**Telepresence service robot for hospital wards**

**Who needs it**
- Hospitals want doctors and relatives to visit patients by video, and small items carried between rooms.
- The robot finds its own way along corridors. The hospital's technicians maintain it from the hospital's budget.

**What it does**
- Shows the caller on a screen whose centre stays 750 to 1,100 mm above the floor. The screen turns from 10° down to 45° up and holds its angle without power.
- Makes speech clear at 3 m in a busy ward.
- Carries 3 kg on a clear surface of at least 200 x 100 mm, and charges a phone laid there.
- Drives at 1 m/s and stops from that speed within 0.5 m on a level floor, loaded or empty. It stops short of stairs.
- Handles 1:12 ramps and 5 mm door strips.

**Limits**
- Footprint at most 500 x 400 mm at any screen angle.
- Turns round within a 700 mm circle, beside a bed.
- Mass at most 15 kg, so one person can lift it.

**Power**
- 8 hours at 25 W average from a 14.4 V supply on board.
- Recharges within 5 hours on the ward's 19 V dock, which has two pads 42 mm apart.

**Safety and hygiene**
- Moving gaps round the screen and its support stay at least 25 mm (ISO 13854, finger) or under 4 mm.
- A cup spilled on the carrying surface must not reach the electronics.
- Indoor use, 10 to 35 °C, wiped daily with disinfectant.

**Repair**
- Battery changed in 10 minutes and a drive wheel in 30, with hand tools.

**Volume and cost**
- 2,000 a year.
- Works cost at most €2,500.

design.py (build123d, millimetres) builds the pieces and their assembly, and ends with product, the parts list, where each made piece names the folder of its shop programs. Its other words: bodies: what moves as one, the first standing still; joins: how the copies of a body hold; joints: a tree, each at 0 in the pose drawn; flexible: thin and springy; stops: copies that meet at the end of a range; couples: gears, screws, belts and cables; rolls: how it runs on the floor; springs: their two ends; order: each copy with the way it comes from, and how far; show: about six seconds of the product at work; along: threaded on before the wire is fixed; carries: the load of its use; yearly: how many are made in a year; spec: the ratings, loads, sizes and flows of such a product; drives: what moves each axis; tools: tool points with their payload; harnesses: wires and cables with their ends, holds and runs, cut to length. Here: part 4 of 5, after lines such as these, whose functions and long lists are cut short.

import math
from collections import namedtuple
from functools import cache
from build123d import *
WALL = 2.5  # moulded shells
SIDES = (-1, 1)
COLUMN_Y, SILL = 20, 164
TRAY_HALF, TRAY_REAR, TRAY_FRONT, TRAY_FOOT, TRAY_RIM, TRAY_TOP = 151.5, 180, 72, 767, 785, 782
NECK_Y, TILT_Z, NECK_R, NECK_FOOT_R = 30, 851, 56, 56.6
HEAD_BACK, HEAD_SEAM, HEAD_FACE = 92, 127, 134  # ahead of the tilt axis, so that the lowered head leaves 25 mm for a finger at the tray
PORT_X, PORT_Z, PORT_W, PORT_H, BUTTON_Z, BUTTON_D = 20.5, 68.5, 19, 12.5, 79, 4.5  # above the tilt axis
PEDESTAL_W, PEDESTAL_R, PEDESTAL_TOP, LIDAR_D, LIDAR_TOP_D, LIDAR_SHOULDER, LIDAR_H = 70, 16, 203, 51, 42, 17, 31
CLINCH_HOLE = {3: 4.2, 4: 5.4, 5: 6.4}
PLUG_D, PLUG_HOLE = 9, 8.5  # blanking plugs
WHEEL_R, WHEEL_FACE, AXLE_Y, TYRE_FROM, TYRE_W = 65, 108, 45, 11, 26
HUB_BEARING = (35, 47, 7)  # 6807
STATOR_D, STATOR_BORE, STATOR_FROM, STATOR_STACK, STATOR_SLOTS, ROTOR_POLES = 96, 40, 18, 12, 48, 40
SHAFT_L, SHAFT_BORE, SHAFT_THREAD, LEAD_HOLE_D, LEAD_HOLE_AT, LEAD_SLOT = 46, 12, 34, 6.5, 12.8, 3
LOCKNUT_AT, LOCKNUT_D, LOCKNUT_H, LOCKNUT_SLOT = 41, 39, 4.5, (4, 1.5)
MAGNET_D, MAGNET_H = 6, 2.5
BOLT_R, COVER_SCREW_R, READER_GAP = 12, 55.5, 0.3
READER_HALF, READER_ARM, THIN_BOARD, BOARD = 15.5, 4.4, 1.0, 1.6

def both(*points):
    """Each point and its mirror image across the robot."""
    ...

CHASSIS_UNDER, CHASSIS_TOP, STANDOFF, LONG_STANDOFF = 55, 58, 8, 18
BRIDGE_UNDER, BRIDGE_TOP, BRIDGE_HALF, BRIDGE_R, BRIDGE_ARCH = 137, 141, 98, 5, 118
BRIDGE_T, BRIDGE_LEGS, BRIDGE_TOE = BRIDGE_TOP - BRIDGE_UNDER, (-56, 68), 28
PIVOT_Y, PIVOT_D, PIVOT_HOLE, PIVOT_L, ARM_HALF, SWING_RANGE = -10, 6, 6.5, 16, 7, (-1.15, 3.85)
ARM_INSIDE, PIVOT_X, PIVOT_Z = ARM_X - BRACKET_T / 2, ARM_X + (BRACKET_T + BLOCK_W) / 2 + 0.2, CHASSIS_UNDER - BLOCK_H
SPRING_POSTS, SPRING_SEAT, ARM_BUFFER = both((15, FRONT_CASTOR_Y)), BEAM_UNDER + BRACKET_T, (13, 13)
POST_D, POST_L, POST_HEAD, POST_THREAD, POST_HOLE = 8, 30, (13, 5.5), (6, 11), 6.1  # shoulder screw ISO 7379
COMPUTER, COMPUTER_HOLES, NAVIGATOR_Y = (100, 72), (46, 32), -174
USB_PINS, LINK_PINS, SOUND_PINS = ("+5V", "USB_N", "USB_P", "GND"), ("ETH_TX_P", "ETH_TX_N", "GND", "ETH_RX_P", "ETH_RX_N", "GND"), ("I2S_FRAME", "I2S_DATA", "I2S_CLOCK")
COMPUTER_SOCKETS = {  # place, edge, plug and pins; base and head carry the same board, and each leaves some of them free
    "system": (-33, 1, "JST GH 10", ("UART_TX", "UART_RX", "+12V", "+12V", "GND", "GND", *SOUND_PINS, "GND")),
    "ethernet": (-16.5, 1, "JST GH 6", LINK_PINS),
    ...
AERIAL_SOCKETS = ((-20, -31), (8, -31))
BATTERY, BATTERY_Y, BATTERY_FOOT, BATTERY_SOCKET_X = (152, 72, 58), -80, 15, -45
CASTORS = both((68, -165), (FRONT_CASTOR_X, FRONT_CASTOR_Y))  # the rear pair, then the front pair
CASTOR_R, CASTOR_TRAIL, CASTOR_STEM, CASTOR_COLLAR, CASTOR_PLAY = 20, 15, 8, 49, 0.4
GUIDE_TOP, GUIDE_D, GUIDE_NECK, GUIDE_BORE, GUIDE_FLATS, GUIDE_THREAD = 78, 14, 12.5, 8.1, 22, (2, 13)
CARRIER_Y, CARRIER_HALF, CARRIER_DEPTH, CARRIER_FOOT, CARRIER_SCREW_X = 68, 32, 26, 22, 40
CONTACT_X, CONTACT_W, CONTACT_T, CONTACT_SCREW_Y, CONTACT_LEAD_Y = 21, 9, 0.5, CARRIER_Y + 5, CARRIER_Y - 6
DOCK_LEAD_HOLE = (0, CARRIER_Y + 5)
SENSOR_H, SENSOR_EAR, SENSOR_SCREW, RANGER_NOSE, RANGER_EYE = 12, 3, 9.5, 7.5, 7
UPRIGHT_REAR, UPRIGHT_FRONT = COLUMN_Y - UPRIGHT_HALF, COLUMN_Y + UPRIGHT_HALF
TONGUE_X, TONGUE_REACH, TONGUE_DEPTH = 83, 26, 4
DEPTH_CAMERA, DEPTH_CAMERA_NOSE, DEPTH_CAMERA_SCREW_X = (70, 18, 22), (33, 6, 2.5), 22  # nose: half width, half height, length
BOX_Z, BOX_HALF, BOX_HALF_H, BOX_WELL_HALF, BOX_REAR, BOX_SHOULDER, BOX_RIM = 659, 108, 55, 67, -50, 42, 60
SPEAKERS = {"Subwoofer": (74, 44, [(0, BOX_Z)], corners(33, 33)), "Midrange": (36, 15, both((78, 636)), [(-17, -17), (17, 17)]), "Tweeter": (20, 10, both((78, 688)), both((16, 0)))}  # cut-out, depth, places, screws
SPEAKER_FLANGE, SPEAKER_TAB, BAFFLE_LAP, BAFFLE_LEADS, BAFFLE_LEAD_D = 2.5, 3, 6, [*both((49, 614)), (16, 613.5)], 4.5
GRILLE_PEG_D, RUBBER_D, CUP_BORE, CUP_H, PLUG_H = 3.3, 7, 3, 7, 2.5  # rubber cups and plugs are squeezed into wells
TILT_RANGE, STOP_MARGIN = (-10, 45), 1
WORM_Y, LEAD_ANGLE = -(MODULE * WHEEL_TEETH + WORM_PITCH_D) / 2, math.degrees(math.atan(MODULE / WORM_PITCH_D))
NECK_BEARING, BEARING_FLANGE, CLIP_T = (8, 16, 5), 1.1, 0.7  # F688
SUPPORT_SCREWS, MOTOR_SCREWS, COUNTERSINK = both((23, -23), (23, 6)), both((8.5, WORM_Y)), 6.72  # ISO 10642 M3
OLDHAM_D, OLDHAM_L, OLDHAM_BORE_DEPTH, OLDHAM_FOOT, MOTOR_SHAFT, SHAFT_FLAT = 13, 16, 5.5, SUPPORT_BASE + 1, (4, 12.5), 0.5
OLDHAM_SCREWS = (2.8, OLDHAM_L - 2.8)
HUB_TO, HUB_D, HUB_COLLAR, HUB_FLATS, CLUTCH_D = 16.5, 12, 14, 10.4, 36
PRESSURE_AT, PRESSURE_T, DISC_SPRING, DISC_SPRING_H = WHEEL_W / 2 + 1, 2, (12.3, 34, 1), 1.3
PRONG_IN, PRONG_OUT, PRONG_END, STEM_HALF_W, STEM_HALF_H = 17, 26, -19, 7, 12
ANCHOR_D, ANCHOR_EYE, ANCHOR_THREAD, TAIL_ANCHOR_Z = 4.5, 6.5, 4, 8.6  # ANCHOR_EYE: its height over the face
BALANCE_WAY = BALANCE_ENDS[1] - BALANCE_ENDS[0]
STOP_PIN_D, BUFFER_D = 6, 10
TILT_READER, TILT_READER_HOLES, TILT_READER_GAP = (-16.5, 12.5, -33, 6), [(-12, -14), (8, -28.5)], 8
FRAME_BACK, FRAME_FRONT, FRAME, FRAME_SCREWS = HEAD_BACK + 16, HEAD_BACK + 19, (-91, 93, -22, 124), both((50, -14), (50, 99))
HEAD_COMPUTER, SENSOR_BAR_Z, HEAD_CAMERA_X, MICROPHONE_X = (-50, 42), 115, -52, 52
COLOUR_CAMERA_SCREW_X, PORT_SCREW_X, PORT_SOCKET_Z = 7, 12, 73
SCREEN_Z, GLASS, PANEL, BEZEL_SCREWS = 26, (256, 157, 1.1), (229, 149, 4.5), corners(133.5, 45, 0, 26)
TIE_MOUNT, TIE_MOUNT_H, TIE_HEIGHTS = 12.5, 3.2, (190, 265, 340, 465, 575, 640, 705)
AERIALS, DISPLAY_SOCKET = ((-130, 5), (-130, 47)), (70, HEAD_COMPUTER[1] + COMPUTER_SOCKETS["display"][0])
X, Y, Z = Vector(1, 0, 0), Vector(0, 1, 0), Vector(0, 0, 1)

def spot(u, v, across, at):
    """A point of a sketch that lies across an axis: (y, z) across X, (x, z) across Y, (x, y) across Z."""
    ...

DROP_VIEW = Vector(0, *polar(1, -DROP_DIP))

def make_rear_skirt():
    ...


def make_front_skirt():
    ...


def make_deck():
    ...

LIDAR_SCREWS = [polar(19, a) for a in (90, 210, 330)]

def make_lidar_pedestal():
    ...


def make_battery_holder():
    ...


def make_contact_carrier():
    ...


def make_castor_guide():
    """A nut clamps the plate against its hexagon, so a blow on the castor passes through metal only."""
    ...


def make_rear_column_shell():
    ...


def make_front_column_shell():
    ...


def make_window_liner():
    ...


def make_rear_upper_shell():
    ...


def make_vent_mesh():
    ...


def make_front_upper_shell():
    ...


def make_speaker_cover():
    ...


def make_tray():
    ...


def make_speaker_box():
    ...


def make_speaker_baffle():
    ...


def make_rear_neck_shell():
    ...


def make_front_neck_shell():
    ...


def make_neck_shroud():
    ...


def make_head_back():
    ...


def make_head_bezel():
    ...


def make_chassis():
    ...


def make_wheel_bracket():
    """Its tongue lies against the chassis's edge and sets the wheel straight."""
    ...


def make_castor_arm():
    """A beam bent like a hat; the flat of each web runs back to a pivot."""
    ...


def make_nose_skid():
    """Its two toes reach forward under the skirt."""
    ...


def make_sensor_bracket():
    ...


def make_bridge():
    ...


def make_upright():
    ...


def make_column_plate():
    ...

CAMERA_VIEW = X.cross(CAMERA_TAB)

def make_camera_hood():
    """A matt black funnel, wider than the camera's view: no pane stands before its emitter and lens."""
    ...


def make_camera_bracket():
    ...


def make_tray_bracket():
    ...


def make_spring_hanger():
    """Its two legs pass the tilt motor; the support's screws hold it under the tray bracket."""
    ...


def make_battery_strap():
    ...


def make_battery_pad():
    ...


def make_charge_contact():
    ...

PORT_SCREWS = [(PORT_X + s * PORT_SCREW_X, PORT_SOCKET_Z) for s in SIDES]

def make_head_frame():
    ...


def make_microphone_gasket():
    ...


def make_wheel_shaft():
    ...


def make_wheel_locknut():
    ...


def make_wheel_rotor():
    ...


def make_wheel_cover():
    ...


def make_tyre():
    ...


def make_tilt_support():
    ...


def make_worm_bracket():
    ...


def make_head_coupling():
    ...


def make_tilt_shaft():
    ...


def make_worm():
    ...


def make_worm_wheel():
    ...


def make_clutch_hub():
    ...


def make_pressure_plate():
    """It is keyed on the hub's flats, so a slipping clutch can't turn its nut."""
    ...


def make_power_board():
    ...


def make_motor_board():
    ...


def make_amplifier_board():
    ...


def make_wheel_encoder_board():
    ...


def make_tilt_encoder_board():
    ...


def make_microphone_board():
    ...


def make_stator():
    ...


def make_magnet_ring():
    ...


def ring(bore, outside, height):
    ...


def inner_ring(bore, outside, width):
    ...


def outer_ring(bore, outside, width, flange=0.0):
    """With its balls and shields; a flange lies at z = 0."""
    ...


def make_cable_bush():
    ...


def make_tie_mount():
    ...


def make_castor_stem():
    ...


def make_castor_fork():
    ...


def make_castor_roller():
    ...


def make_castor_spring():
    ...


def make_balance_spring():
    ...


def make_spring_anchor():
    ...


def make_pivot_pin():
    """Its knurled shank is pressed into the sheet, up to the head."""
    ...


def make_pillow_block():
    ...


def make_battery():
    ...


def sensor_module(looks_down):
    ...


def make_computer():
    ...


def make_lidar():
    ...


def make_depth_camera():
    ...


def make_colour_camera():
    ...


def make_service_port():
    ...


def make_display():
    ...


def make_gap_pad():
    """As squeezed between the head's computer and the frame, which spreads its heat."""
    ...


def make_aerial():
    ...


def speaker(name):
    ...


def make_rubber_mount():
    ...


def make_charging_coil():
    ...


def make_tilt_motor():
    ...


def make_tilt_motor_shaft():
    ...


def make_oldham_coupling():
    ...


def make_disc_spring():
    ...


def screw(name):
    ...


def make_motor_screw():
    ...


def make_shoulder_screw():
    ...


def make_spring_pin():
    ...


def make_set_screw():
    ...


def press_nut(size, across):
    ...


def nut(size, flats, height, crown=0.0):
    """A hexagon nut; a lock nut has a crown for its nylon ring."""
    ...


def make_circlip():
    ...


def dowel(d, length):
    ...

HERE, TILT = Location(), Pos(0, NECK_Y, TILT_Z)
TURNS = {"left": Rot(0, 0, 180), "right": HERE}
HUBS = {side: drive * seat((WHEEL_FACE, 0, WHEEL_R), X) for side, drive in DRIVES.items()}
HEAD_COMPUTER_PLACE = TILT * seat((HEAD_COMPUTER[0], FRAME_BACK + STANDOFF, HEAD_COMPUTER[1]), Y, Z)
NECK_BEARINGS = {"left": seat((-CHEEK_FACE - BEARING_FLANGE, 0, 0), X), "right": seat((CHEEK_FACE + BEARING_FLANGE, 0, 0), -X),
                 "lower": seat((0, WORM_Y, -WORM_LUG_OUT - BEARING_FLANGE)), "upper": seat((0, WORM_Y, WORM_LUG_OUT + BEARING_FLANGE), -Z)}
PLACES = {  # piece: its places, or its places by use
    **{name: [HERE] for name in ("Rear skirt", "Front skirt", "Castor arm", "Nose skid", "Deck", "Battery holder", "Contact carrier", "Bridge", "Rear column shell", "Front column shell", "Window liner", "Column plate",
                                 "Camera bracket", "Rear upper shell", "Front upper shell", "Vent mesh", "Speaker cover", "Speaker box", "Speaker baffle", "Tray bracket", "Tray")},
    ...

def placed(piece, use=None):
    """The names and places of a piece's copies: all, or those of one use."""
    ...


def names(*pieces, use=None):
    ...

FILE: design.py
def copies(piece, shape):
    return [place * shape for place in placed(piece).values()]


if __name__ == "__main__":
    assembly = Compound(children=[
        *copies("Chassis", make_chassis()),  # Chassis
        *copies("Wheel bracket", make_wheel_bracket()),  # Wheel bracket
        *copies("Castor arm", make_castor_arm()),  # Castor arm
        *copies("Nose skid", make_nose_skid()),  # Nose skid
        *copies("Bridge", make_bridge()),  # Bridge
        *copies("Sensor bracket", make_sensor_bracket()),  # Sensor bracket
        *copies("Upright", make_upright()),  # Upright
        *copies("Column plate", make_column_plate()),  # Column plate
        *copies("Camera bracket", make_camera_bracket()),  # Camera bracket
        *copies("Tray bracket", make_tray_bracket()),  # Tray bracket
        *copies("Spring hanger", make_spring_hanger()),  # Spring hanger
        *copies("Battery strap", make_battery_strap()),  # Battery strap
        *copies("Head frame", make_head_frame()),  # Head frame
        *copies("Charge contact", make_charge_contact()),  # Charge contact
        *copies("Battery pad", make_battery_pad()),  # Battery pad
        *copies("Microphone gasket", make_microphone_gasket()),  # Microphone gasket
        *copies("Wheel shaft", make_wheel_shaft()),  # Wheel shaft
        *copies("Wheel locknut", make_wheel_locknut()),  # Wheel locknut
        *copies("Wheel rotor", make_wheel_rotor()),  # Wheel rotor
        *copies("Wheel cover", make_wheel_cover()),  # Wheel cover
        *copies("Tyre", make_tyre()),  # Tyre
        *copies("Castor guide", make_castor_guide()),  # Castor guide
        *copies("Contact carrier", make_contact_carrier()),  # Contact carrier
        *copies("Battery holder", make_battery_holder()),  # Battery holder
        *copies("Rear skirt", make_rear_skirt()),  # Rear skirt
        *copies("Front skirt", make_front_skirt()),  # Front skirt
        *copies("Deck", make_deck()),  # Deck
        *copies("Lidar pedestal", make_lidar_pedestal()),  # Lidar pedestal
        *copies("Rear column shell", make_rear_column_shell()),  # Rear column shell
        *copies("Front column shell", make_front_column_shell()),  # Front column shell
        *copies("Window liner", make_window_liner()),  # Window liner
        *copies("Camera hood", make_camera_hood()),  # Camera hood
        *copies("Rear upper shell", make_rear_upper_shell()),  # Rear upper shell
        *copies("Front upper shell", make_front_upper_shell()),  # Front upper shell
        *copies("Vent mesh", make_vent_mesh()),  # Vent mesh
        *copies("Speaker cover", make_speaker_cover()),  # Speaker cover
        *copies("Speaker box", make_speaker_box()),  # Speaker box
        *copies("Speaker baffle", make_speaker_baffle()),  # Speaker baffle
        *copies("Tray", make_tray()),  # Tray
        *copies("Rear neck shell", make_rear_neck_shell()),  # Rear neck shell
        *copies("Front neck shell", make_front_neck_shell()),  # Front neck shell
        *copies("Neck shroud", make_neck_shroud()),  # Neck shroud
        *copies("Head back", make_head_back()),  # Head back
        *copies("Head bezel", make_head_bezel()),  # Head bezel
        *copies("Tilt support", make_tilt_support()),  # Tilt support
        *copies("Worm bracket", make_worm_bracket()),  # Worm bracket
        *copies("Head coupling", make_head_coupling()),  # Head coupling
        *copies("Tilt shaft", make_tilt_shaft()),  # Tilt shaft
        *copies("Worm", make_worm()),  # Worm
        *copies("Worm wheel", make_worm_wheel()),  # Worm wheel
        *copies("Pressure plate", make_pressure_plate()),  # Pressure plate
        *copies("Clutch hub", make_clutch_hub()),  # Clutch hub
        *copies("Power board", make_power_board()),  # Power board
        *copies("Motor board", make_motor_board()),  # Motor board
        *copies("Amplifier board", make_amplifier_board()),  # Amplifier board
        *copies("Wheel encoder board", make_wheel_encoder_board()),  # Wheel encoder board
        *copies("Tilt encoder board", make_tilt_encoder_board()),  # Tilt encoder board
        *copies("Microphone board", make_microphone_board()),  # Microphone board
        *copies("Castor spring", make_castor_spring()),  # Castor spring
        *copies("Balance spring", make_balance_spring()),  # Balance spring
        *copies("Wheel motor stator", make_stator()),  # Wheel motor stator
        *copies("Wheel motor magnet ring", make_magnet_ring()),  # Wheel motor magnet ring
        *copies("Wheel bearing inner ring", inner_ring(*HUB_BEARING)),  # Wheel bearing inner ring
        *copies("Wheel bearing outer ring", outer_ring(*HUB_BEARING)),  # Wheel bearing outer ring
        *copies("Neck bearing inner ring", inner_ring(*NECK_BEARING)),  # Neck bearing inner ring
        *copies("Neck bearing outer ring", outer_ring(*NECK_BEARING, BEARING_FLANGE)),  # Neck bearing outer ring
        *copies("Encoder magnet", dowel(MAGNET_D, MAGNET_H)),  # Encoder magnet
        *copies("Cable bush", make_cable_bush()),  # Cable bush
        *copies("Tie mount", make_tie_mount()),  # Tie mount
        *copies("Castor stem", make_castor_stem()),  # Castor stem
        *copies("Castor fork", make_castor_fork()),  # Castor fork
        *copies("Castor roller", make_castor_roller()),  # Castor roller
        *copies("Pillow block", make_pillow_block()),  # Pillow block
        *copies("Pivot pin", make_pivot_pin()),  # Pivot pin
        *copies("Shoulder screw", make_shoulder_screw()),  # Shoulder screw
        *copies("Battery", make_battery()),  # Battery
        *copies("Distance sensor", sensor_module(False)),  # Distance sensor
        *copies("Proximity sensor", sensor_module(True)),  # Proximity sensor
        *copies("Computer", make_computer()),  # Computer
        *copies("Lidar", make_lidar()),  # Lidar
        *copies("Depth camera", make_depth_camera()),  # Depth camera
        *copies("Colour camera", make_colour_camera()),  # Colour camera
        *copies("Service port", make_service_port()),  # Service port
        *copies("Display", make_display()),  # Display
        *copies("Aerial", make_aerial()),  # Aerial
        *copies("Subwoofer", speaker("Subwoofer")),  # Subwoofer
        *copies("Midrange", speaker("Midrange")),  # Midrange
        *copies("Tweeter", speaker("Tweeter")),  # Tweeter
        *copies("Rubber mount", make_rubber_mount()),  # Rubber mount
        *copies("Phone charger", make_charging_coil()),  # Phone charger
        *copies("Tilt motor", make_tilt_motor()),  # Tilt motor
        *copies("Tilt motor shaft", make_tilt_motor_shaft()),  # Tilt motor shaft
        *copies("Friction washer", ring(HUB_D + 0.2, CLUTCH_D, 1)),  # Friction washer
        *copies("Disc spring", make_disc_spring()),  # Disc spring
        *copies("Clutch nut", nut(HUB_D, 18, 6)),  # Clutch nut
        *copies("Guide nut", nut(GUIDE_D, 21, 7)),  # Guide nut
        *copies("Lock nut M6", nut(POST_THREAD[0], 10, 5.2, 1.8)),  # Lock nut M6
        *copies("Spring anchor", make_spring_anchor()),  # Spring anchor
        *copies("Set screw", make_set_screw()),  # Set screw
        *copies("Oldham coupling", make_oldham_coupling()),  # Oldham coupling
        *copies("Spring pin", make_spring_pin()),  # Spring pin
        *copies("Pinch screw", screw("ISO4762 M4x22")),  # Pinch screw
        *copies("Motor screw", make_motor_screw()),  # Motor screw
        *copies("Stop pin", dowel(STOP_PIN_D, 16)),  # Stop pin
        *copies("Stop buffer", ring(STOP_PIN_D - 0.3, BUFFER_D, 10)),  # Stop buffer
        *copies("Arm buffer", ring(POST_D - 0.3, *ARM_BUFFER)),  # Arm buffer
        *copies("Rubber cup", ring(CUP_BORE, RUBBER_D, CUP_H)),  # Rubber cup
        *copies("Screw plug", dowel(RUBBER_D, PLUG_H)),  # Screw plug
        *copies("Blanking plug", dowel(PLUG_D, PLUG_H)),  # Blanking plug
        *copies("Gap pad", make_gap_pad()),  # Gap pad
        *copies("Board spacer", ring(3.2, 6, TILT_READER_GAP)),  # Board spacer
        *copies("Nylon washer", ring(2.2, 5, READER_GAP)),  # Nylon washer
        *copies("Circlip", make_circlip()),  # Circlip
        *copies("Press nut M4", press_nut(4, 7.9)),  # Press nut M4
        *copies("Press nut M5", press_nut(5, 8.7)),  # Press nut M5
        *copies("Standoff", ring(3, CLINCH_HOLE[3], STANDOFF)),  # Standoff
        *copies("Long standoff", ring(3, CLINCH_HOLE[3], LONG_STANDOFF)),  # Long standoff
        *copies("Wheel bolt", screw("ISO4762 M4x55")),  # Wheel bolt
        *copies("Cover screw", screw("ISO7380 M2.5x8")),  # Cover screw
        *copies("Encoder screw", screw("ISO7045 M2x5")),  # Encoder screw
        *copies("Screw M3x6", screw("ISO7045 M3x6")),  # Screw M3x6
        *copies("Screw M3x8", screw("ISO7045 M3x8")),  # Screw M3x8
        *copies("Screw M3x12", screw("ISO4762 M3x12")),  # Screw M3x12
        *copies("Screw M3x14", screw("ISO7045 M3x14")),  # Screw M3x14
        *copies("Screw M4x8", screw("ISO7380 M4x8")),  # Screw M4x8
        *copies("Screw M4x10", screw("ISO7380 M4x10")),  # Screw M4x10
        *copies("Screw M5x10", screw("ISO7380 M5x10")),  # Screw M5x10
        *copies("Screw M5x16", screw("ISO7380 M5x16")),  # Screw M5x16
        *copies("Tapping screw", screw("TAPPING 2.9x9.5")),  # Tapping screw
    ])


# ---------------------------------------------------------------- order of assembly
def put(what, way=None, travel=40):
    step = {"put": [what] if isinstance(what, str) else list(what)}
    return step if way is None else {**step, "path": [tuple(v) for v in way]} if isinstance(way, list) else {**step, "from": tuple(way), "travel": travel}


def fit(piece, use=None, own_way=Z, travel=20):
    """Steps that bring copies in along a direction of their own: screws along their axes."""
    ways = {}
    for name, place in placed(piece, use).items():
        ways.setdefault(tuple(round(v, 4) for v in (place * Pos(own_way)).position - place.position), []).append(name)
    return [put(some, way, travel) for way, some in ways.items()]


def group(name, steps, way, travel=60):
    return [{"group": name, "steps": steps}, put(f"@{name}", way, travel)]


def bearing(kind, use):
    return names(f"{kind} bearing inner ring", f"{kind} bearing outer ring", use=use)


PRESSED = {"Press nut M4": Z, "Press nut M5": Z, "Standoff": -Z, "Long standoff": -Z, "Pivot pin": -Z}


def with_press_parts(sheet):
    return [put(sheet), *(step for piece, way in PRESSED.items() for step in fit(piece, sheet, way))]


def wheel_steps(k, side, out):
    """The shaft is let down into the magnets on four guide rods through its bolt holes."""
    shaft = [put(f"Wheel shaft-{k}"), put(f"Wheel motor stator-{k}", out), put(bearing("Wheel", f"{side} outer"), out), put(f"Wheel locknut-{k}", out),
             *fit("Nylon washer", side), put(f"Wheel encoder board-{k}", out), *fit("Encoder screw", side)]
    wheel = [put(f"Wheel rotor-{k}"), put(f"Tyre-{k}", out), put(bearing("Wheel", f"{side} inner"), out), put(f"Wheel motor magnet ring-{k}", out), *group(f"{side} shaft", shaft, out),
             *group(f"{side} cover", [put(f"Wheel cover-{k}"), put(f"Encoder magnet-{k}", -out)], out), *fit("Cover screw", side)]
    drive = [*with_press_parts(f"Wheel bracket-{k}"), *fit("Cable bush", side), *group(f"{side} wheel", wheel, out), *fit("Wheel bolt", side, travel=70), *fit("Blanking plug", side)]
    return group(f"{side} drive", drive, Z, 80)


def castor_steps(end, *numbers):
    return [*fit("Castor guide", end, -Z, 30), *fit("Guide nut", end, travel=30), *(put([f"Castor {part}-{k}" for part in ("stem", "fork", "roller")], -Z, 50) for k in numbers), *fit("Circlip", end, -X)]


def drop_sensor_steps(k):
    return group(f"drop sensor {k}", [put(f"Sensor bracket-{k}"), put(f"Proximity sensor-{k}", -DROP_VIEW, 20), *fit("Screw M3x6", f"drop sensor {k}")], Z)


arm_steps = [*with_press_parts("Castor arm-1"), *castor_steps("front", 3, 4), put("Pillow block-1", -X, 20), put("Pillow block-2", X, 20)]
worm_steps = [put("Worm bracket-1"), put(bearing("Neck", "lower"), -Z, 12), put("Worm-1", Z, 110), put(bearing("Neck", "upper"), Z), *fit("Circlip", "upper", -X), *fit("Circlip", "lower", -X)]

clutch_steps = [put("Clutch hub-1"), *(put(name, X) for name in ("Friction washer-1", "Worm wheel-1", "Friction washer-2", "Pressure plate-1", "Disc spring-1", "Clutch nut-1"))]
fork_steps = [put("Head coupling-1"), *fit("Spring pin", "stem"), *fit("Spring anchor", "tail"), *group("clutch", clutch_steps, -Y), *fit("Pinch screw", travel=30)]
tilt_steps = [
    put("Tilt support-1"), *fit("Tie mount", "Tilt support-1"), *fit("Spring pin", "worm bracket"), *fit("Stop pin", own_way=-Z), *fit("Stop buffer", travel=15),
    put(bearing("Neck", "left"), -X), put(bearing("Neck", "right"), X),
    put(["Tilt motor-1", "Tilt motor shaft-1"], -Z), *fit("Motor screw"), *fit("Oldham coupling"), *fit("Set screw", "motor"), *group("worm", worm_steps, Z, 110), *fit("Screw M3x12"), *fit("Set screw", "worm"),
    *group("fork", fork_steps, Y), *group("tilt shaft", [put("Tilt shaft-1"), *fit("Circlip", "left", -X)], -X, 85), *fit("Circlip", "right", -X), *fit("Set screw", "hub"),
    put("Encoder magnet-3", -X), *fit("Board spacer"), put("Tilt encoder board-1", -X), *fit("Screw M3x14")]
frame_steps = [*with_press_parts("Head frame-1"), put(["Depth camera-2", "Colour camera-1"], Y), *fit("Screw M3x8", "cameras"), put("Service port-1", -Y), *fit("Screw M3x8", "port"),
               *fit("Gap pad"), put(["Computer-2", "Microphone board-1"], Y), *fit("Screw M3x6", "head boards"), put("Microphone gasket-1", Y), put("Head back-1", -Y), *fit("Tapping screw", "frame")]
mast_steps = [put("Bridge-1"), put(names("Upright"), Z), *(step for name in names("Bridge", "Upright") for step in fit("Tie mount", name)),
              *fit("Screw M5x16", "foot"), *group("lidar", [put("Lidar pedestal-1"), put("Lidar-1", Z), *fit("Screw M3x8", "lidar", travel=70)], Z), *fit("Screw M3x6", "pedestal")]
ORDER = [
    *with_press_parts("Chassis-1"), *fit("Tie mount", "Chassis-1"), *castor_steps("rear", 1, 2), put("Nose skid-1", -Z), *fit("Screw M4x10", "skid"),
    *group("contacts", [put("Contact carrier-1"), put(names("Charge contact"), -Z), *fit("Tapping screw", "contacts")], -Z), *fit("Screw M3x6", "carrier"),
    *group("strap", [put("Battery strap-1"), put("Battery pad-1", -Z), *fit("Tie mount", "Battery strap-1")], Z), *fit("Screw M3x6", "strap"),
    put(names("Distance sensor") + names("Proximity sensor")[3:], Z), *fit("Screw M3x6", "sensors"), *(step for k in (1, 2, 3) for step in drop_sensor_steps(k)), *fit("Screw M3x6", "sensor brackets"),
    *fit("Arm buffer"), put(names("Castor spring"), -Z), *group("castor arm", arm_steps, -Z), *fit("Screw M4x10", "pivots"), *fit("Shoulder screw", travel=50), *fit("Lock nut M6"),
    *wheel_steps(1, "left", -X), *wheel_steps(2, "right", X), *fit("Screw M5x10", "drives"),
    *fit("Motor board"), *fit("Screw M3x6", "left board"), *fit("Screw M3x6", "right board"), put(["Power board-1", "Computer-1"], Z), *fit("Screw M3x6", "base boards"),
    *group("mast", mast_steps, Z, 100), *fit("Screw M5x10", "bridge"),
    put("Rear skirt-1", -Y, 280), put("Front skirt-1", Y, 210), *fit("Screw M3x6", "skirt"), put("Deck-1", Z, 680), *fit("Screw M3x6", "deck", travel=35),
    *group("amplifier", [*with_press_parts("Column plate-1"), put("Amplifier board-1", Y), *fit("Screw M3x6", "amplifier")], -Y), *fit("Screw M3x6", "column plate"),
    *group("floor camera", [put("Camera bracket-1"), put("Depth camera-1", CAMERA_VIEW), *fit("Screw M3x6", "floor camera"), *fit("Camera hood")], Y), *fit("Screw M3x6", "camera bracket"),
    *group("tray bracket", with_press_parts("Tray bracket-1"), Z), *fit("Screw M5x16", "top"), *group("tray", [put("Tray-1"), put("Phone charger-1", -Z)], Z), *fit("Screw M4x8", "tray"), *fit("Blanking plug", "tray"),
    *group("tilt unit", tilt_steps, Z, 70), *fit("Balance spring", own_way=-Z, travel=125), put("Spring hanger-1", -Z), *fit("Screw M4x10", "support", travel=40), *fit("Rubber mount"),
    *group("speakers", [put("Speaker baffle-1"), put(names(*SPEAKERS), Y, 50), *fit("Tapping screw", "speakers"), put("Speaker box-1", -Y, 60)], Y, 120), *fit("Screw M3x6", "speaker box"),
    put("Neck shroud-1", Y, 80), put("Front neck shell-1", [Y * 1.2 + Z * (TRAY_RIM - TRAY_TOP), Y * 110]), *fit("Screw M3x6", "neck", travel=45), put("Rear neck shell-1", -Y, 60), *fit("Tapping screw", "neck", travel=50),
    *group("head", frame_steps, Y), *fit("Screw M4x10", "stem"), *fit("Tapping screw", "shroud"), *group("bezel", [put("Head bezel-1"), put("Display-1", Y), *fit("Aerial")], Y), *fit("Tapping screw", "bezel"), *fit("Screw plug"),
    put("Rear column shell-1", [Z * (TONGUE_DEPTH + 0.5), Y * -70]), put("Window liner-1", Y, 100),
    put("Front column shell-1", [Z * (TONGUE_DEPTH + 0.5), Y * 70]), *fit("Screw M3x6", "column", travel=50),
    *fit("Tapping screw", "column", travel=75), *fit("Blanking plug", "column"),
    *group("upper rear", [put("Rear upper shell-1"), put("Vent mesh-1", Y)], -Y, 190), *fit("Tapping screw", "upper", travel=12),
    put("Front upper shell-1", Y, 80), *fit("Screw M3x6", "upper", travel=50), *fit("Rubber cup"), put("Speaker cover-1", Y),
    *group("battery", [put("Battery holder-1"), put("Battery-1", Z, 50)], -Z, 80), *fit("Screw M4x8", "holder"),
]

# ---------------------------------------------------------------- what moves
WHEELS = [(k, side, s) for k, (side, s) in enumerate(zip(TURNS, SIDES), 1)]
CASTOR_NAMES = [f"{end} {side} castor" for end in ("rear", "front") for side in TURNS]
BODIES = {
    "frame": ["Chassis-1"],
    "castor arm": [*names("Castor arm", "Pivot pin"), *names("Castor guide", "Guide nut", "Circlip", use="front"), *names("Castor stem")[2:]],
    **{f"{side} wheel": names("Wheel rotor", "Wheel cover", "Tyre", "Wheel motor magnet ring", "Encoder magnet", "Cover screw", "Blanking plug", use=side) + [bearing("Wheel", f"{side} {end}")[1] for end in ("inner", "outer")] for side in TURNS},
    "worm": names("Worm", "Tilt motor shaft", "Oldham coupling") + [name for use in ("lower", "upper", "motor", "worm") for name in names("Neck bearing inner ring", "Circlip", "Set screw", use=use)],
    "head": [*names("Head coupling", "Tilt shaft", "Clutch hub", "Worm wheel", "Friction washer", "Pressure plate", "Disc spring", "Clutch nut", "Pinch screw", "Neck shroud", "Head frame", "Head back", "Head bezel", "Display", "Service port",
                    "Colour camera", "Microphone board", "Microphone gasket", "Aerial", "Gap pad", "Screw plug"), "Computer-2", "Depth camera-2", "Encoder magnet-3", *names("Standoff", "Long standoff", use="Head frame-1"),
             *(name for use in ("left", "right", "hub", "stem", "tail") for name in names("Neck bearing inner ring", "Circlip", "Set screw", "Spring pin", "Spring anchor", "Screw M4x10", use=use)),
             *(name for use in ("cameras", "port", "head boards", "frame", "shroud", "bezel") for name in names("Screw M3x6", "Screw M3x8", "Tapping screw", use=use))],
}
JOINTS = [
    {"name": "castor swing", "type": "hinge", "on": "frame", "moves": "castor arm", "at": (0, PIVOT_Y, PIVOT_Z), "axis": (1, 0, 0), "range": SWING_RANGE, "lifted": True},  # it drops when the robot is lifted, or into a dip of the floor
    *({"name": f"{side} wheel", "type": "hinge", "on": "frame", "moves": f"{side} wheel", "at": (s * (WHEEL_FACE + TYRE_FROM + TYRE_W / 2), AXLE_Y, WHEEL_R), "axis": (1, 0, 0)} for _, side, s in WHEELS),
    {"name": "head tilt", "type": "hinge", "on": "frame", "moves": "head", "at": (0, NECK_Y, TILT_Z), "axis": (1, 0, 0), "range": TILT_RANGE},
    {"name": "worm", "type": "hinge", "on": "frame", "moves": "worm", "at": (0, NECK_Y + WORM_Y, TILT_Z), "axis": (0, 0, 1)},
]
SPRINGS = [*({"copy": name, "from": ["frame", (*at, CHASSIS_UNDER)], "to": ["castor arm", (*at, SPRING_SEAT)]} for name, at in zip(names("Castor spring"), SPRING_POSTS)),
           *({"copy": name, "from": ["frame", tuple(place.position)], "to": ["head", tuple(place.position + BALANCE_WAY)]} for name, place in placed("Balance spring").items())]
STOPS = [{"joint": "castor swing", "at": at, "between": ["Castor arm-1", stop]} for at, stop in zip(SWING_RANGE, ("Shoulder screw-1", "Arm buffer-1"))]
for k, (name, (x, y)) in enumerate(zip(CASTOR_NAMES, CASTORS), 1):
    BODIES |= {f"{name} fork": [f"Castor fork-{k}"], f"{name} roller": [f"Castor roller-{k}"]}
    JOINTS += [{"name": f"{name} swivel", "type": "hinge", "on": "castor arm" if "front" in name else "frame", "moves": f"{name} fork", "at": (x, y, 36), "axis": (0, 0, 1)},
               {"name": f"{name} roller", "type": "hinge", "on": f"{name} fork", "moves": f"{name} roller", "at": (x, y - CASTOR_TRAIL, CASTOR_R), "axis": (1, 0, 0)}]

# Screws in metal, the set screws, the spring anchors and the nuts of wheels, guides and clutch are set in thread locker, and worm, clutch and stems are greased; neither is listed
JOINS = [
    *([name, sheet, "press"] for piece in PRESSED for sheet in PLACES[piece] for name in placed(piece, sheet)),
    *([f"{a}-{k}", f"{b}-{k}", how] for k, _, _ in WHEELS for a, b, how in (("Tyre", "Wheel rotor", "glue"), ("Wheel motor magnet ring", "Wheel rotor", "glue"), ("Wheel motor stator", "Wheel shaft", "press"),
                                                                           ("Encoder magnet", "Wheel cover", "glue"))),
    *([bush, bracket, "press"] for bush, bracket in zip(names("Cable bush"), names("Wheel bracket"))),
    *([bearing("Wheel", f"{side} inner")[1], f"Wheel rotor-{k}", "press"] for k, side, _ in WHEELS),
    # Retaining compound holds the two rings that slide in as the motor is closed; the locknut clamps the fourth
    *([bearing("Wheel", f"{side} {end}")[part], f"{host}-{k}", "glue"] for k, side, _ in WHEELS for end, part, host in (("inner", 0, "Wheel shaft"), ("outer", 1, "Wheel cover"))),
    *([bearing("Neck", use)[1], "Tilt support-1" if use in TURNS else "Worm bracket-1", "press"] for use in NECK_BEARINGS),
    *([name, host, "glue"] for host in PLACES["Tie mount"] for name in placed("Tie mount", host)),
    *([name, host, "press"] for use, host in (("worm bracket", "Tilt support-1"), ("stem", "Head coupling-1")) for name in placed("Spring pin", use)),
    *([name, host, "press"] for use, host in zip(PLACES["Blanking plug"], (*names("Wheel cover"), "Tray-1", "Front column shell-1")) for name in placed("Blanking plug", use)),
    *([name, "Head bezel-1", "glue"] for name in names("Aerial", "Display")),
    *([name, "Head bezel-1", "press"] for name in names("Screw plug")),
    *([pin, "Tilt support-1", "press"] for pin in names("Stop pin")),
    *([pin, buffer, "press"] for pin, buffer in zip(names("Stop pin", "Shoulder screw"), names("Stop buffer", "Arm buffer"))),
    *([cup, host, "press"] for cup in names("Rubber cup") for host in ("Front upper shell-1", "Speaker cover-1")),
    ["Encoder magnet-3", "Tilt shaft-1", "glue"], ["Gap pad-1", "Head frame-1", "glue"],
    ["Camera hood-1", "Depth camera-1", "glue"], ["Vent mesh-1", "Rear upper shell-1", "glue"],
    ["Speaker baffle-1", "Speaker box-1", "glue"],
    ["Phone charger-1", "Tray-1", "glue"], ["Battery pad-1", "Battery strap-1", "glue"], ["Microphone gasket-1", "Microphone board-1", "glue"],
]

# ---------------------------------------------------------------- wiring
# Rails: VBAT 14.4 V 12.5 A from the pack (15 A fuse on the power board), which the power board's charger feeds with 16.8 V 4 A from the dock's 19 V;
# V_LEFT, V_RIGHT 14.4 V 3.5 A each (5 A fuses); V_COLUMN 14.4 V 4.7 A (7 A fuse); 12 V 2 A and 3.3 V made on each board that needs them; 5 V from the computers.
# The button on the head is wired through to the power board. A press switches the robot on, and holding it switches every rail off. Any press, or the watchdog, also drops RUN:
# that blocks the tilt motor's bridge, and the motor boards brake at 1.3 m/s2, or at 0.5 m/s2 once the controller has set them for a ramp. RUN_ON follows 1.3 s later without a controller, cuts the wheel rails and shorts the windings.
# The dock alone wakes the power board's logic; the charger runs only while its controller asks and the pack's thermistor reads 0 to 45 C.
# Wheel motors and encoders: one motor board each (harnesses "motor", "encoder"), on the CAN bus of the power board ("supply").
# Tilt motor, tilt encoder and phone charger: amplifier board ("Tray"); speakers: its two amplifiers. The worm holds the head, so it has no brake.
# Distance and proximity sensors: two I2C buses of the power board, each sensor set to its own address.
# Lidar and floor camera: base computer. Display, cameras, microphones and port: head computer.
def on(place, *point):
    return tuple((place * Pos(*point)).position)


def toward(place, direction):
    return tuple(Vector(on(place, direction)) - place.position)


def socket(copy, by, at, out, row=X, place=HERE, **words):
    return {"on": copy, "by": by, "at": on(place, at), "out": toward(place, out), "row": toward(place, row), **words}


def header(board, ref, **words):
    return {"board": board, "ref": ref, **words}


def computer_socket(k, name, **words):
    x, edge, plug, _ = COMPUTER_SOCKETS[name]
    return socket(f"Computer-{k}", plug, (x, edge * COMPUTER[1] / 2, BOARD + 2.2), Y * edge, X * edge, PLACES["Computer"][k - 1], **words)


def computer_cores(name, amps, first=1, last=None):
    """The cores for a run of pins of a computer's socket; amps is what a supply pin carries."""
    nets = COMPUTER_SOCKETS[name][3][first - 1:last]
    return [(net, "red", amps) if net[0] == "+" else (net, "black", amps) if net == "GND" else core for net, core in zip(nets, signals(*nets))]


def tie(copy, at, along):
    return {"tie": copy, "at": at, "along": tuple(along)}


def stuck(copy, at, along, by="tape"):
    return {"by": by, "on": copy, "at": at, "along": tuple(along)}


def ties(host, *numbers):
    """Ties on some of a piece's tie mounts, named t1, t2 and so on."""
    return {f"t{k}": tie(name, on(place, 0, 0, TIE_MOUNT_H + 1.6), toward(place, X)) for k, (name, place) in enumerate(placed("Tie mount", host).items(), 1) if k in numbers}


def wires(a, b, size, cores, first=(1, 1)):
    """Wires pin for pin between two ends; a core is (net, colour, amps)."""
    return [[net, f"{a}.{first[0] + k}", f"{b}.{first[1] + k}", size.replace(" ", f" {colour} "), amps] for k, (net, colour, amps) in enumerate(cores)]


def signals(*nets):
    return [(net, colour, 0.01) for net, colour in zip(nets, ("white", "yellow", "green", "blue", "orange", "violet", "grey", "brown"))]


def supply(net, amps, pairs=1):
    return [(net, "red", amps / pairs)] * pairs + [("GND", "black", amps / pairs)] * pairs


def cable(kind, d, a, b, cores):
    """A core is (pin at both ends, net, colour, amps)."""
    return {"kind": kind, "d": d, "from": a, "to": b, "cores": [[net, str(pin), str(pin), colour, amps] for pin, net, colour, amps in cores]}


def usb_cable(a, b):
    return cable("4x0.05 screened USB cable", 2.2, a, b, zip(range(1, 5), USB_PINS, ("red", "white", "green", "black"), (0.5, 0.01, 0.01, 0.5)))


def link_cables(a, b):
    """Ethernet: a screened pair each way, with its drain wire."""
    return [cable("3x0.05 screened twisted pair flex cable", 1.8, a, b, zip(range(k + 1, k + 4), LINK_PINS[k:], ("white", colour, "black"), [0.01] * 3)) for k, colour in ((0, "orange"), (3, "green"))]


def can_cable(*pins):
    return cable("2x0.14 twisted pair cable", 2, "a", "b", zip(pins, ("CAN_H", "CAN_L"), ("yellow", "green"), [0.03] * 2))


def harness(name, after, ends, runs, leads, holds=None, cables=()):
    return {"name": name, "after": after, "ends": ends, "holds": holds or {}, "runs": runs, "wires": leads, "cables": list(cables)}


def lead(name, after, a, b, way, size, cores, holds=None, cover="twisted"):
    return harness(name, after, {"a": a, "b": b}, [{"via": ["a", *way, "b"], "cover": cover}], wires("a", "b", size, cores), holds)


def sensor_chain(name, ref, bus, piece, ways, holds, after="Power board-1"):
    """One cable from the power board through the plugs of several sensors; ways: the way to each, by its number."""
    ends = {"board": header("Power board-1", ref, keyed="by label")} | {f"s{k}": socket(f"{piece}-{k}", "JST GH 4", (0, 0, SENSOR_H), Z, X, PLACES[piece][k - 1], keyed="by label") for k in ways}
    links = list(zip(ends, list(ends)[1:]))
    return harness(name, after, ends, [[a, *way, b] for (a, b), way in zip(links, ways.values())], [w for a, b in links for w in wires(a, b, FINE, supply("+3V3", 0.12) + signals(f"SDA{bus}", f"SCL{bus}"))], holds)


FINE, THIN, MEDIUM, THICK = "AWG30 PTFE", "AWG26 silicone", "AWG22 silicone", "AWG20 silicone"
ENCODER = supply("+3V3", 0.02) + signals("ENC_DATA", "ENC_CLK", "ENC_CS")


def wheel_harnesses(k, side, s):
    hub, driver, name, rail = HUBS[side], f"Motor board-{k}", f"{side.title()} wheel", f"V_{side.upper()}>VDRIVE"
    windings = {"a": socket(f"Wheel motor stator-{k}", "lead", (0, 29.5, STATOR_FROM + 4), -Z, X, hub, pitch=1), "b": header(driver, "J2", after=driver, fitted_in_place=True)}
    potting = {"hole": stuck(f"Wheel shaft-{k}", on(hub, 0, 20, LEAD_HOLE_AT), toward(hub, -Y), "glue")}
    feed = [w for pin, size, core in zip((1, 4, 3, 6), (THICK, THICK, THIN, THIN), supply(rail, 3.5) + signals("RUN", "RUN_ON")) for w in wires("a", "b", size, [core], (pin, pin))]
    return [
        harness(f"{name} motor", f"Wheel motor stator-{k}", windings, [["a", 15, "hole", 92, on(hub, -2, 2, 2), on(hub, -3, 3, -12), on(hub, -3, 12, -36), "b"]],
                wires("a", "b", MEDIUM, [(f"PHASE_{p}", colour, 2.5) for p, colour in zip("UVW", ("yellow", "green", "blue"))]) + wires("a", "b", FINE, signals("MOTOR_NTC", "GND"), (4, 4)), potting),
        lead(f"{name} encoder", f"Wheel encoder board-{k}", header(f"Wheel encoder board-{k}", "J1"), header(driver, "J3", after=driver), [108, on(hub, 2.5, -2, LEAD_HOLE_AT), on(hub, 2.5, -1.5, -5), on(hub, 12, 8, -28)], FINE, ENCODER),
        harness(f"{name} supply", "Power board-1", {"a": header("Power board-1", f"J{2 + k}", keyed="by length"), "b": header(driver, "J1")}, [["a", *{"left": (66, (-54, 6, 106)), "right": (128, (50, 46, 108), (48, 78, 104))}[side], "b"]], feed, cables=[can_cable(2, 5)]),
    ]


def speaker_tabs(name, k=1):
    d, depth, *_ = SPEAKERS[name]
    return socket(f"{name}-{k}", "solder", (0, 0.3 * d + SPEAKER_TAB, -0.55 * depth - SPEAKER_TAB / 2), Y, X, PLACES[name][k - 1], pitch=3)


def baffle_potting(k):
    return {"baffle": stuck("Speaker baffle-1", tuple(spot(*BAFFLE_LEADS[k - 1], Y, BOX_RIM + WALL / 2)), -Y, "glue")}


def speaker_harness(k, side, s):
    tabs = {name: speaker_tabs(name, k) for name in ("Midrange", "Tweeter")}
    leads = [w for name, pin, net in (("Midrange", 1, "P"), ("Tweeter", 3, "TREBLE")) for w in wires("a", name, THIN, [(f"{side.upper()}_{net}", "red", 0.7), (f"{side.upper()}_N", "black", 0.7)], (pin, 1))]
    return harness(f"{side.title()} speakers", f"Midrange-{k}", {"a": header("Amplifier board-1", f"J{3 + k}", keyed="by colour", after="@speakers"), **tabs},
                   [["a", 115, (s * 40, 40, 575), (s * 49, BOX_RIM + 11, 603), "baffle", 52, (s * 60, BOX_RIM - 11, 613), "Midrange"], ["baffle", 100, (s * 49, BOX_RIM - 13, 640), (s * 62, BOX_RIM - 9, 664), "Tweeter"]], leads, baffle_potting(k))


def usb_lead(name, port, end, way):
    return harness(name, "@head", {"a": computer_socket(2, port), "b": end}, [["a", *way, "b"]], [], cables=[usb_cable("a", "b")])


def under_arch(x, d, along):
    return {"bridge": stuck("Bridge-1", (x, BRIDGE_LEGS[0], BRIDGE_ARCH - d / 2), along)}


def aerial(k):
    ends = {"a": socket("Computer-2", "U.FL", (*AERIAL_SOCKETS[k - 1], BOARD + 1.2), Z, X, HEAD_COMPUTER_PLACE, exit=(-1, 0, 0)), "b": socket(f"Aerial-{k}", "lead", (5, 0, 1.2), X, Y, PLACES["Aerial"][k - 1])}
    return {"name": f"Aerial {k}", "after": "@head", "ends": ends, "runs": [["a", 95, "b"]], "cables": [{"kind": "coax", "d": 0.81, "from": "a", "to": "b", "amps": 0.01}]}


HARNESSES = [
    *(h for wheel in WHEELS for h in wheel_harnesses(*wheel)),
    harness("Battery", "Power board-1", {"a": header("Power board-1", "J1"), "b": socket("Battery-1", "Micro-Fit 2x4", (BATTERY_SOCKET_X, BATTERY_Y - 15, BATTERY_FOOT + BATTERY[2]), Z)},
            [["a", 120, (BATTERY_SOCKET_X - 8, -56, 110), "b"]], [w for pin, net, sense, colour in ((1, "BAT", "BAT_NTC", "red"), (5, "GND", "GND", "black"))
                                                               for w in wires("a", "b", THICK, [(net, colour, 4.2)] * 3, (pin, pin)) + wires("a", "b", THIN, signals(sense), (pin + 3, pin + 3))]),
    harness("Dock", "Power board-1", {"a": header("Power board-1", "J2"), **{f"c{k}": socket(f"Charge contact-{k}", "solder", (s * CONTACT_X, CONTACT_LEAD_Y, CARRIER_FOOT), Z, after=f"Charge contact-{k}") for k, _, s in WHEELS}},
            [["a", 75, (-7, DOCK_LEAD_HOLE[1] - 6, 105), "fork"], ["fork", 46, "c1"], ["fork", 46, "c2"]], [w for k, core in enumerate(supply("DOCK", 4), 1) for w in wires("a", f"c{k}", THICK, [core], (k, 1))],
            {"fork": stuck("Chassis-1", (0, DOCK_LEAD_HOLE[1] + 3.8, CHASSIS_UNDER + 1.5), -Z, "glue")}),
    lead("Computer supply", "Power board-1", header("Power board-1", "J5"), computer_socket(1, "system"), [80, "t1", 75], THIN, computer_cores("system", 0.5, last=6), ties("Battery strap-1", 1)),
    sensor_chain("Distance sensors", "J7", 1, "Distance sensor", {6: [78, "t1", 68, (25, 152, 64), "t2", 78, (78, 166, 76)], 5: [72], **{k: [62] for k in range(4, 0, -1)}}, ties("Chassis-1", 1, 2)),
    sensor_chain("Front proximity sensors", "J8", 2, "Proximity sensor", {3: [127, (48, 82, 104), (84, 108, 116)], 2: [102, (80, 106, 124), "t1", 110], 1: [110, "t2", 102, (-80, 106, 124)]}, ties("Bridge-1", 1, 2), "@mast"),
    sensor_chain("Rear proximity sensors", "J9", 2, "Proximity sensor", {5: [130, (66, -56, 88), "t3", 72, "t4", 85], 4: [70, "t5", 70]}, ties("Chassis-1", 3, 4, 5)),
    lead("Lidar", "@mast", socket("Lidar-1", "JST GH 5", (0, COLUMN_Y, PEDESTAL_TOP), -Z, after="Lidar-1"), computer_socket(1, "serial"), [150, (-2, COLUMN_Y - 4, BRIDGE_UNDER), "bridge", 112, (-52, -108, 92), "t6", 68, "t7", 60], FINE,
         computer_cores("serial", 0.3), {**under_arch(-18, 2.6, -Y), **ties("Chassis-1", 6, 7)}),
    harness("Column supply", "@amplifier", {"a": header("Power board-1", "J6", after="@mast"), "b": header("Amplifier board-1", "J1")}, [["a", 125, (-74, COLUMN_Y + 2, 130), "t1", 75, "t2", 75, "t3", 125, "t4", 66, "b"]],
            wires("a", "b", MEDIUM, supply("V_COLUMN", 4.7, 2)) + wires("a", "b", THIN, signals("BUTTON", "RUN"), (7, 7)), ties("Upright-1", 1, 2, 3, 4), [can_cable(5, 6)]),
    harness("Column data", "@floor camera", {"link": computer_socket(1, "ethernet", after="@mast"), "usb": computer_socket(1, "usb 2", after="@mast"), "amplifier": header("Amplifier board-1", "J2", keyed="by length"),
                                             "camera": socket("Depth camera-1", "JST GH 4", (DEPTH_CAMERA[0] / 2, 0, 10), X, Y, PLACES["Depth camera"][0])},
            [["link", 120, "bridge", 148, (76, COLUMN_Y - 3, 130), "t1", 75, "t2", 75, "t3", 125, "t4", 72, "amplifier"], ["usb", 95, "bridge"], ["t3", 70, "camera"]],
            [], {**under_arch(45, 4.4, Y), **ties("Upright-2", 1, 2, 3, 4)}, [*link_cables("link", "amplifier"), usb_cable("usb", "camera")]),
    harness("Tray", "@tilt unit", {"a": header("Amplifier board-1", "J7"), "encoder": header("Tilt encoder board-1", "J1"), "motor": socket("Tilt motor-1", "lead", (-12.2, 0, -46), -X, Y, PLACES["Tilt motor"][0]),
                                  "coil": socket("Phone charger-1", "lead", (-14, 8, -5.4), -Z, X, PLACES["Phone charger"][0])},
            [["a", 70, (-76, 24, 560), "t5", 65, "t6", 65, "t7", 140, (-42, 6, 755), (-37.5, 8, 775), (-37.5, 17, 803), "encoder"], ["t7", 90, "motor"], ["t7", 150, (-55, -10, 750), "coil"]],
            wires("a", "encoder", FINE, ENCODER) + wires("a", "motor", THIN, [("TILT_A", "red", 0.9), ("TILT_B", "blue", 0.9)], (6, 1)) + wires("a", "coil", THIN, supply("+12V", 0.5), (8, 1)), ties("Upright-1", 5, 6, 7)),
    harness("Neck", "@tilt unit", {"a": header("Amplifier board-1", "J3"), "link": header("Amplifier board-1", "J8", keyed="by length"), "b": computer_socket(2, "system", after="@head"), "ethernet": computer_socket(2, "ethernet", after="@head"),
                                   "button": socket("Service port-1", "JST GH 2", (PORT_X + 4, FRAME_BACK, PORT_SOCKET_Z), Y, X, TILT, after="@head")},
            [["a", 90, (72, 24, 545), "t5", 65, "t6", 65, "t7", 150, (43, 6, 755), (38, 5, 775), (37, 8, 803), "t1", 72, on(TILT, 41, 0, 0), on(TILT, 37, 19, 0), "fork", 63, on(TILT, 11, 52, 0), "stem", 52, on(TILT, 12, FRAME_FRONT + 2, 0), "b"],
             ["link", 88, (54, 30, 520), (72, 30, 545), "t5"], ["stem", 68, on(TILT, 14, FRAME_FRONT + 2, 4), "ethernet"], ["stem", 120, on(TILT, 16, FRAME_FRONT + 2, 6), on(TILT, 28, FRAME_FRONT + 2, 42), "button"]],
            wires("a", "button", FINE, signals("BUTTON", "GND")) + wires("a", "b", FINE, computer_cores("system", 0.6, 3), (3, 3)),
            {**ties("Upright-2", 5, 6, 7), **ties("Tilt support-1", 1), "fork": tie("Head coupling-1", on(TILT, 20, 30.8, 0), (-0.81, 0.58, 0)), "stem": stuck("Head coupling-1", on(TILT, STEM_HALF_W + 2.3, FRAME_BACK - 19, 0), Y)},
            link_cables("link", "ethernet")),
    *(speaker_harness(*wheel) for wheel in WHEELS),
    lead("Subwoofer", "Subwoofer-1", header("Amplifier board-1", "J6", after="@speakers"), speaker_tabs("Subwoofer"), [112, (16, 45, 578), (16, BOX_RIM + 11, 603), "baffle", 45], THIN, [("BASS_P", "red", 1.1), ("BASS_N", "black", 1.1)], baffle_potting(3)),
    harness("Display", "@head", {"a": computer_socket(2, "display"), "b": socket("Display-1", "FFC 20", (DISPLAY_SOCKET[0], HEAD_FACE - GLASS[2] - PANEL[2] - 1.8, DISPLAY_SOCKET[1]), -X, Z, TILT)}, [["a", 108, "b"]], [],
            cables=[{"kind": "FFC 20-way 0.5 pitch", "from": "a", "to": "b", "amps": 0.2}]),
    lead("Microphones", "@head", computer_socket(2, "microphones"), header("Microphone board-1", "J1"), [95, on(TILT, 12, FRAME_FRONT + 12, 85), on(TILT, 45, FRAME_FRONT + 4, 100)], FINE, computer_cores("microphones", 0.01)),
    usb_lead("Service port", "usb 1", socket("Service port-1", "JST GH 4", (PORT_X - 3, FRAME_BACK, PORT_SOCKET_Z), Y, X, TILT), [52]),
    usb_lead("Colour camera", "usb 2", socket("Colour camera-1", "JST GH 4", (4, FRAME_FRONT + 9, SENSOR_BAR_Z - 8), -Z, X, TILT), [34]),
    usb_lead("Head depth camera", "usb 3", socket("Depth camera-2", "JST GH 4", (DEPTH_CAMERA[0] / 2, 0, 10), X, Y, PLACES["Depth camera"][1]), [75]),
    *(aerial(k) for k in (1, 2)),
]


# ---------------------------------------------------------------- the product
def thread(d, pitch, start, end, male=False):
    return {"male": male, "d": d, "pitch": pitch, "from": tuple(start), "to": tuple(end)}


def tapped(points, across, at, depth):
    return [thread(3, 0.5, spot(u, v, across, at), spot(u, v, across, at + depth)) for u, v in points]


def unit(name, material, finish, grams, threads=()):
    return {"bought": name, "material": material, "finish": finish, "grams": grams, **({"threads": threads} if threads else {})}


WHITE, GREY, BLACK = "#e6e6e8 plastic", "#2f2f32 plastic", "#121214 plastic"
HUB_MOTOR = "frameless outer-rotor brushless motor 96x12, 48 slots, 14.4 V 50 W, 0.5 ohm a phase, with thermistor"
GEARMOTOR = "25 mm DC gear motor 12 V 9 W, 20.4:1, 500 rpm, with suppression capacitors"
CASTOR = "twin-wheel swivel castor 40 mm with 8 mm grooved stem"

product = {
    "name": "Telepresence service robot",
    "yearly": 2000,
    "pieces": {
        "Chassis": {"folder": "chassis", "material": "structural steel S355", "finish": "black paint"},
        "Wheel bracket": {"folder": "wheel_bracket", "material": "aluminium 5052-H32", "finish": "aluminium"},
        "Castor arm": {"folder": "castor_arm", "material": "aluminium 5052-H32", "finish": "aluminium"},
        "Nose skid": {"folder": "nose_skid", "material": "aluminium 5052-H32", "finish": "aluminium"},
        "Sensor bracket": {"folder": "sensor_bracket", "material": "aluminium 5052-H32", "finish": "aluminium"},
        "Bridge": {"folder": "bridge", "material": "aluminium 5052-H32", "finish": "aluminium"},
        "Upright": {"folder": "upright", "material": "aluminium 6063-T6", "finish": "aluminium"},
        "Column plate": {"folder": "column_plate", "material": "aluminium 5052-H32", "finish": "aluminium"},
        "Camera bracket": {"folder": "camera_bracket", "material": "aluminium 5052-H32", "finish": "aluminium"},
        "Tray bracket": {"folder": "tray_bracket", "material": "aluminium 5052-H32", "finish": "aluminium"},
        "Spring hanger": {"folder": "spring_hanger", "material": "stainless steel 304", "finish": "stainless steel"},
        "Battery strap": {"folder": "battery_strap", "material": "aluminium 5052-H32", "finish": "aluminium"},
        "Head frame": {"folder": "head_frame", "material": "aluminium 5052-H32", "finish": "aluminium"},
        "Charge contact": {"folder": "charge_contact", "material": "phosphor bronze", "finish": "nickel", "flexible": True},  # a leaf that the dock presses up
        "Battery pad": {"folder": "battery_pad", "material": "foam", "finish": "black foam"},
        "Microphone gasket": {"folder": "microphone_gasket", "material": "foam", "finish": "black foam"},
        "Wheel shaft": {"folder": "wheel_shaft", "material": "aluminium 7075-T6", "finish": "aluminium", "threads": [thread(SHAFT_THREAD, 1, (0, 0, LOCKNUT_AT + 0.5), (0, 0, SHAFT_L), True)]},
        "Wheel locknut": {"folder": "wheel_locknut", "material": "free-cutting steel 11SMnPb30", "finish": "zinc steel", "threads": [thread(SHAFT_THREAD, 1, (0, 0, 0), (0, 0, LOCKNUT_H))]},
        "Wheel rotor": {"folder": "wheel_rotor", "material": "aluminium A380", "finish": "aluminium"},
        "Wheel cover": {"folder": "wheel_cover", "material": "aluminium A380", "finish": "aluminium"},
        "Tyre": {"folder": "tyre", "material": "TPU", "finish": "black rubber"},
        "Castor guide": {"folder": "castor_guide", "material": "aluminium 6061-T6", "finish": "aluminium", "threads": [thread(GUIDE_D, 1, *(Z * z for z in GUIDE_THREAD), True)]},
        "Contact carrier": {"folder": "contact_carrier", "material": "PC-ABS V0", "finish": BLACK},
        "Battery holder": {"folder": "battery_holder", "material": "PC-ABS V0", "finish": BLACK},
        "Rear skirt": {"folder": "rear_skirt", "material": "PC-ABS", "finish": GREY},
        "Front skirt": {"folder": "front_skirt", "material": "PC-ABS", "finish": GREY},
        "Deck": {"folder": "deck", "material": "PC-ABS", "finish": WHITE},
        "Lidar pedestal": {"folder": "lidar_pedestal", "material": "ABS", "finish": GREY},
        "Rear column shell": {"folder": "rear_column_shell", "material": "ABS", "finish": WHITE},
        "Front column shell": {"folder": "front_column_shell", "material": "ABS", "finish": WHITE},
        "Window liner": {"folder": "window_liner", "material": "ABS", "finish": BLACK},
        "Camera hood": {"folder": "camera_hood", "material": "ABS", "finish": BLACK},
        "Rear upper shell": {"folder": "rear_upper_shell", "material": "ABS", "finish": WHITE},
        "Front upper shell": {"folder": "front_upper_shell", "material": "ABS", "finish": WHITE},
        "Vent mesh": {"folder": "vent_mesh", "material": "ABS", "finish": BLACK},
        "Speaker cover": {"folder": "speaker_cover", "material": "ABS", "finish": "#77787c plastic"},
        "Speaker box": {"folder": "speaker_box", "material": "ABS", "finish": BLACK},
        "Speaker baffle": {"folder": "speaker_baffle", "material": "ABS", "finish": BLACK},
        "Tray": {"folder": "tray", "material": "PC-ABS", "finish": WHITE},
        "Rear neck shell": {"folder": "rear_neck_shell", "material": "ABS", "finish": WHITE},
        "Front neck shell": {"folder": "front_neck_shell", "material": "ABS", "finish": WHITE},
        "Neck shroud": {"folder": "neck_shroud", "material": "ABS", "finish": WHITE},
        "Head back": {"folder": "head_back", "material": "PC-ABS", "finish": WHITE},
        "Head bezel": {"folder": "head_bezel", "material": "PC-ABS", "finish": BLACK},
        "Tilt support": {"folder": "tilt_support", "material": "aluminium 6063-T6", "finish": "aluminium"},
        "Worm bracket": {"folder": "worm_bracket", "material": "aluminium 6061-T6", "finish": "aluminium"},
        "Head coupling": {"folder": "head_coupling", "material": "aluminium 6061-T6", "finish": "aluminium"},
        "Tilt shaft": {"folder": "tilt_shaft", "material": "stainless steel 303", "finish": "stainless steel"},
        "Worm": {"folder": "worm", "material": "case-hardening steel 16MnCr5", "finish": "steel"},
        "Worm wheel": {"folder": "worm_wheel", "material": "phosphor bronze", "finish": "bronze"},
        "Pressure plate": {"folder": "pressure_plate", "material": "stainless steel 304", "finish": "stainless steel"},
        "Clutch hub": {"folder": "clutch_hub", "material": "free-cutting steel 11SMnPb30", "finish": "blackened steel", "threads": [thread(HUB_D, 1, (0, 0, PRESSURE_AT + PRESSURE_T), (0, 0, HUB_TO), True)]},
        "Power board": {"folder": "power_board", "material": "FR4", "finish": "green plastic"},
        "Motor board": {"folder": "motor_board", "material": "FR4", "finish": "green plastic"},
        "Amplifier board": {"folder": "amplifier_board", "material": "FR4", "finish": "green plastic"},
        "Wheel encoder board": {"folder": "wheel_encoder_board", "material": "FR4", "finish": "green plastic"},
        "Tilt encoder board": {"folder": "tilt_encoder_board", "material": "FR4", "finish": "green plastic"},
        "Microphone board": {"folder": "microphone_board", "material": "FR4", "finish": "green plastic"},
        "Castor spring": {"folder": "castor_spring", "material": "spring steel", "finish": "steel"},  # galvanised wire
        "Balance spring": {"folder": "balance_spring", "material": "spring steel", "finish": "steel"},
        "Wheel motor stator": unit(HUB_MOTOR, "electrical steel M270-35A", "copper", 440),
        "Wheel motor magnet ring": unit(HUB_MOTOR, "steel", "steel", 140),
        "Wheel bearing inner ring": unit("sealed ball bearing 6807-2RS 35x47x7", "bearing steel 100Cr6", "steel", 12),
        "Wheel bearing outer ring": unit("sealed ball bearing 6807-2RS 35x47x7", "bearing steel 100Cr6", "steel", 17),
        "Neck bearing inner ring": unit("flanged ball bearing F688-ZZ 8x16x5", "bearing steel 100Cr6", "steel", 1.5),
        "Neck bearing outer ring": unit("flanged ball bearing F688-ZZ 8x16x5", "bearing steel 100Cr6", "steel", 3),
        "Encoder magnet": {"bought": "MAGNET 6x2.5"},  # magnetised across its diameter
        "Cable bush": unit("open cable grommet for a 12 mm hole", "rubber EPDM", "black rubber", 0.3),
        "Tie mount": unit("adhesive cable tie mount 12.5x12.5", "PA6", WHITE, 0.3),
        "Castor stem": unit(CASTOR, "steel", "zinc steel", 28),
        "Castor fork": unit(CASTOR, "PA6", BLACK, 14),
        "Castor roller": unit(CASTOR, "PA6", BLACK, 24),
        "Pillow block": unit("plastic pillow block with self-aligning plain bearing, 6 mm bore", "PA6-GF30", BLACK, 3),
        "Pivot pin": unit("self-clinching pilot pin 6x16", "stainless steel 304", "stainless steel", 3.6),
        "Shoulder screw": unit("shoulder screw ISO 7379 8x30 M6", "steel", "blackened steel", 19, [thread(POST_THREAD[0], 1, (0, 0, 0), (0, 0, -POST_THREAD[1]), True)]),

        "Battery": unit("lithium-ion battery pack 4S6P 14.4 V 15.6 Ah 225 Wh with BMS protection and thermistor", "PC", "#2a4f8f plastic", 1150),
        "Distance sensor": unit("time-of-flight distance sensor module with cover glass and light barrier, I2C, 3.3 V 20 mA", "ABS", BLACK, 2),
        "Proximity sensor": unit("infrared proximity sensor module, triangulating 40 to 500 mm, I2C, 3.3 V 26 mA", "ABS", BLACK, 2),
        "Computer": unit("six-core single-board computer 4 GB with radio and heat sink, 12 V 6 W", "FR4", "#23402f plastic", 85),
        "Lidar": unit("360 degree lidar 5 V 1.5 W", "PC", "#0c0c0e plastic", 70, tapped(LIDAR_SCREWS, Z, 0, 7)),
        "Depth camera": unit("time-of-flight depth camera module 90 degrees, USB 5 V 1.5 W", "PC", BLACK, 32, tapped(both((DEPTH_CAMERA_SCREW_X, 0)), Z, 0, 6)),
        "Colour camera": unit("13 megapixel autofocus camera module 120 degrees, USB 5 V 1 W", "PC", BLACK, 8, tapped(both((COLOUR_CAMERA_SCREW_X, 0)), Z, 0, 6)),
        "Service port": unit("panel module with USB-A socket and power push button, 5 V", "ABS", BLACK, 9, tapped(PORT_SCREWS, Y, FRAME_BACK, -6)),
        "Display": unit("10.1 inch touch display with cover glass, 5 V 3 W", "glass", "#101418 plastic", 310),
        "Aerial": unit("adhesive 2.4 and 5 GHz antenna with coax lead", "PET", BLACK, 1),
        "Subwoofer": unit("3 inch subwoofer speaker 8 ohm 10 W", "steel", BLACK, 290),
        "Midrange": unit("40 mm closed-back midrange speaker 8 ohm 4 W", "steel", BLACK, 36),
        "Tweeter": unit("20 mm tweeter speaker 8 ohm 1 W", "ABS", BLACK, 8),
        "Rubber mount": unit("rubber mount 12x20 with M3 stud and M3 nut", "rubber", "black rubber", 5, [thread(3, 0.5, (0, 0, 0), (0, 0, -5), True), *tapped([(0, 0)], Z, BOX_RIM - UPRIGHT_FRONT, -7)]),
        "Phone charger": unit("wireless phone charger module with coil and ferrite, 12 V 5 W", "copper", "copper", 24),
        "Tilt motor": unit(GEARMOTOR, "steel", "steel", 98, tapped([(x, 0) for x, _ in MOTOR_SCREWS], Z, 0, -7)),
        "Tilt motor shaft": unit(GEARMOTOR, "steel", "steel", 2),
        "Friction washer": unit("clutch friction washer 12.2x36x1 for running in grease", "phenolic laminate", "#6b4a2b plastic", 1.3),
        "Disc spring": unit("disc spring DIN 2093, 34x12.3x1, free height 2.25", "spring steel", "blackened steel", 6.1),
        "Clutch nut": {"bought": "ISO4035 M12x1"},
        "Guide nut": {"bought": "ISO4035 M14x1"},
        "Lock nut M6": {"bought": "ISO7040 M6"},
        "Spring anchor": unit("spring anchor with eye, M3", "steel", "blackened steel", 0.5, [thread(3, 0.5, (0, 0, 0), (0, 0, -ANCHOR_THREAD), True)]),
        "Set screw": {"bought": "ISO4026 M3x3"},
        "Oldham coupling": unit("Oldham coupling 13x16, bores 4 and 6, 0.5 N m", "aluminium", "aluminium", 4.5, tapped([(0, z) for z in OLDHAM_SCREWS], Y, OLDHAM_D / 2, -4.5)),
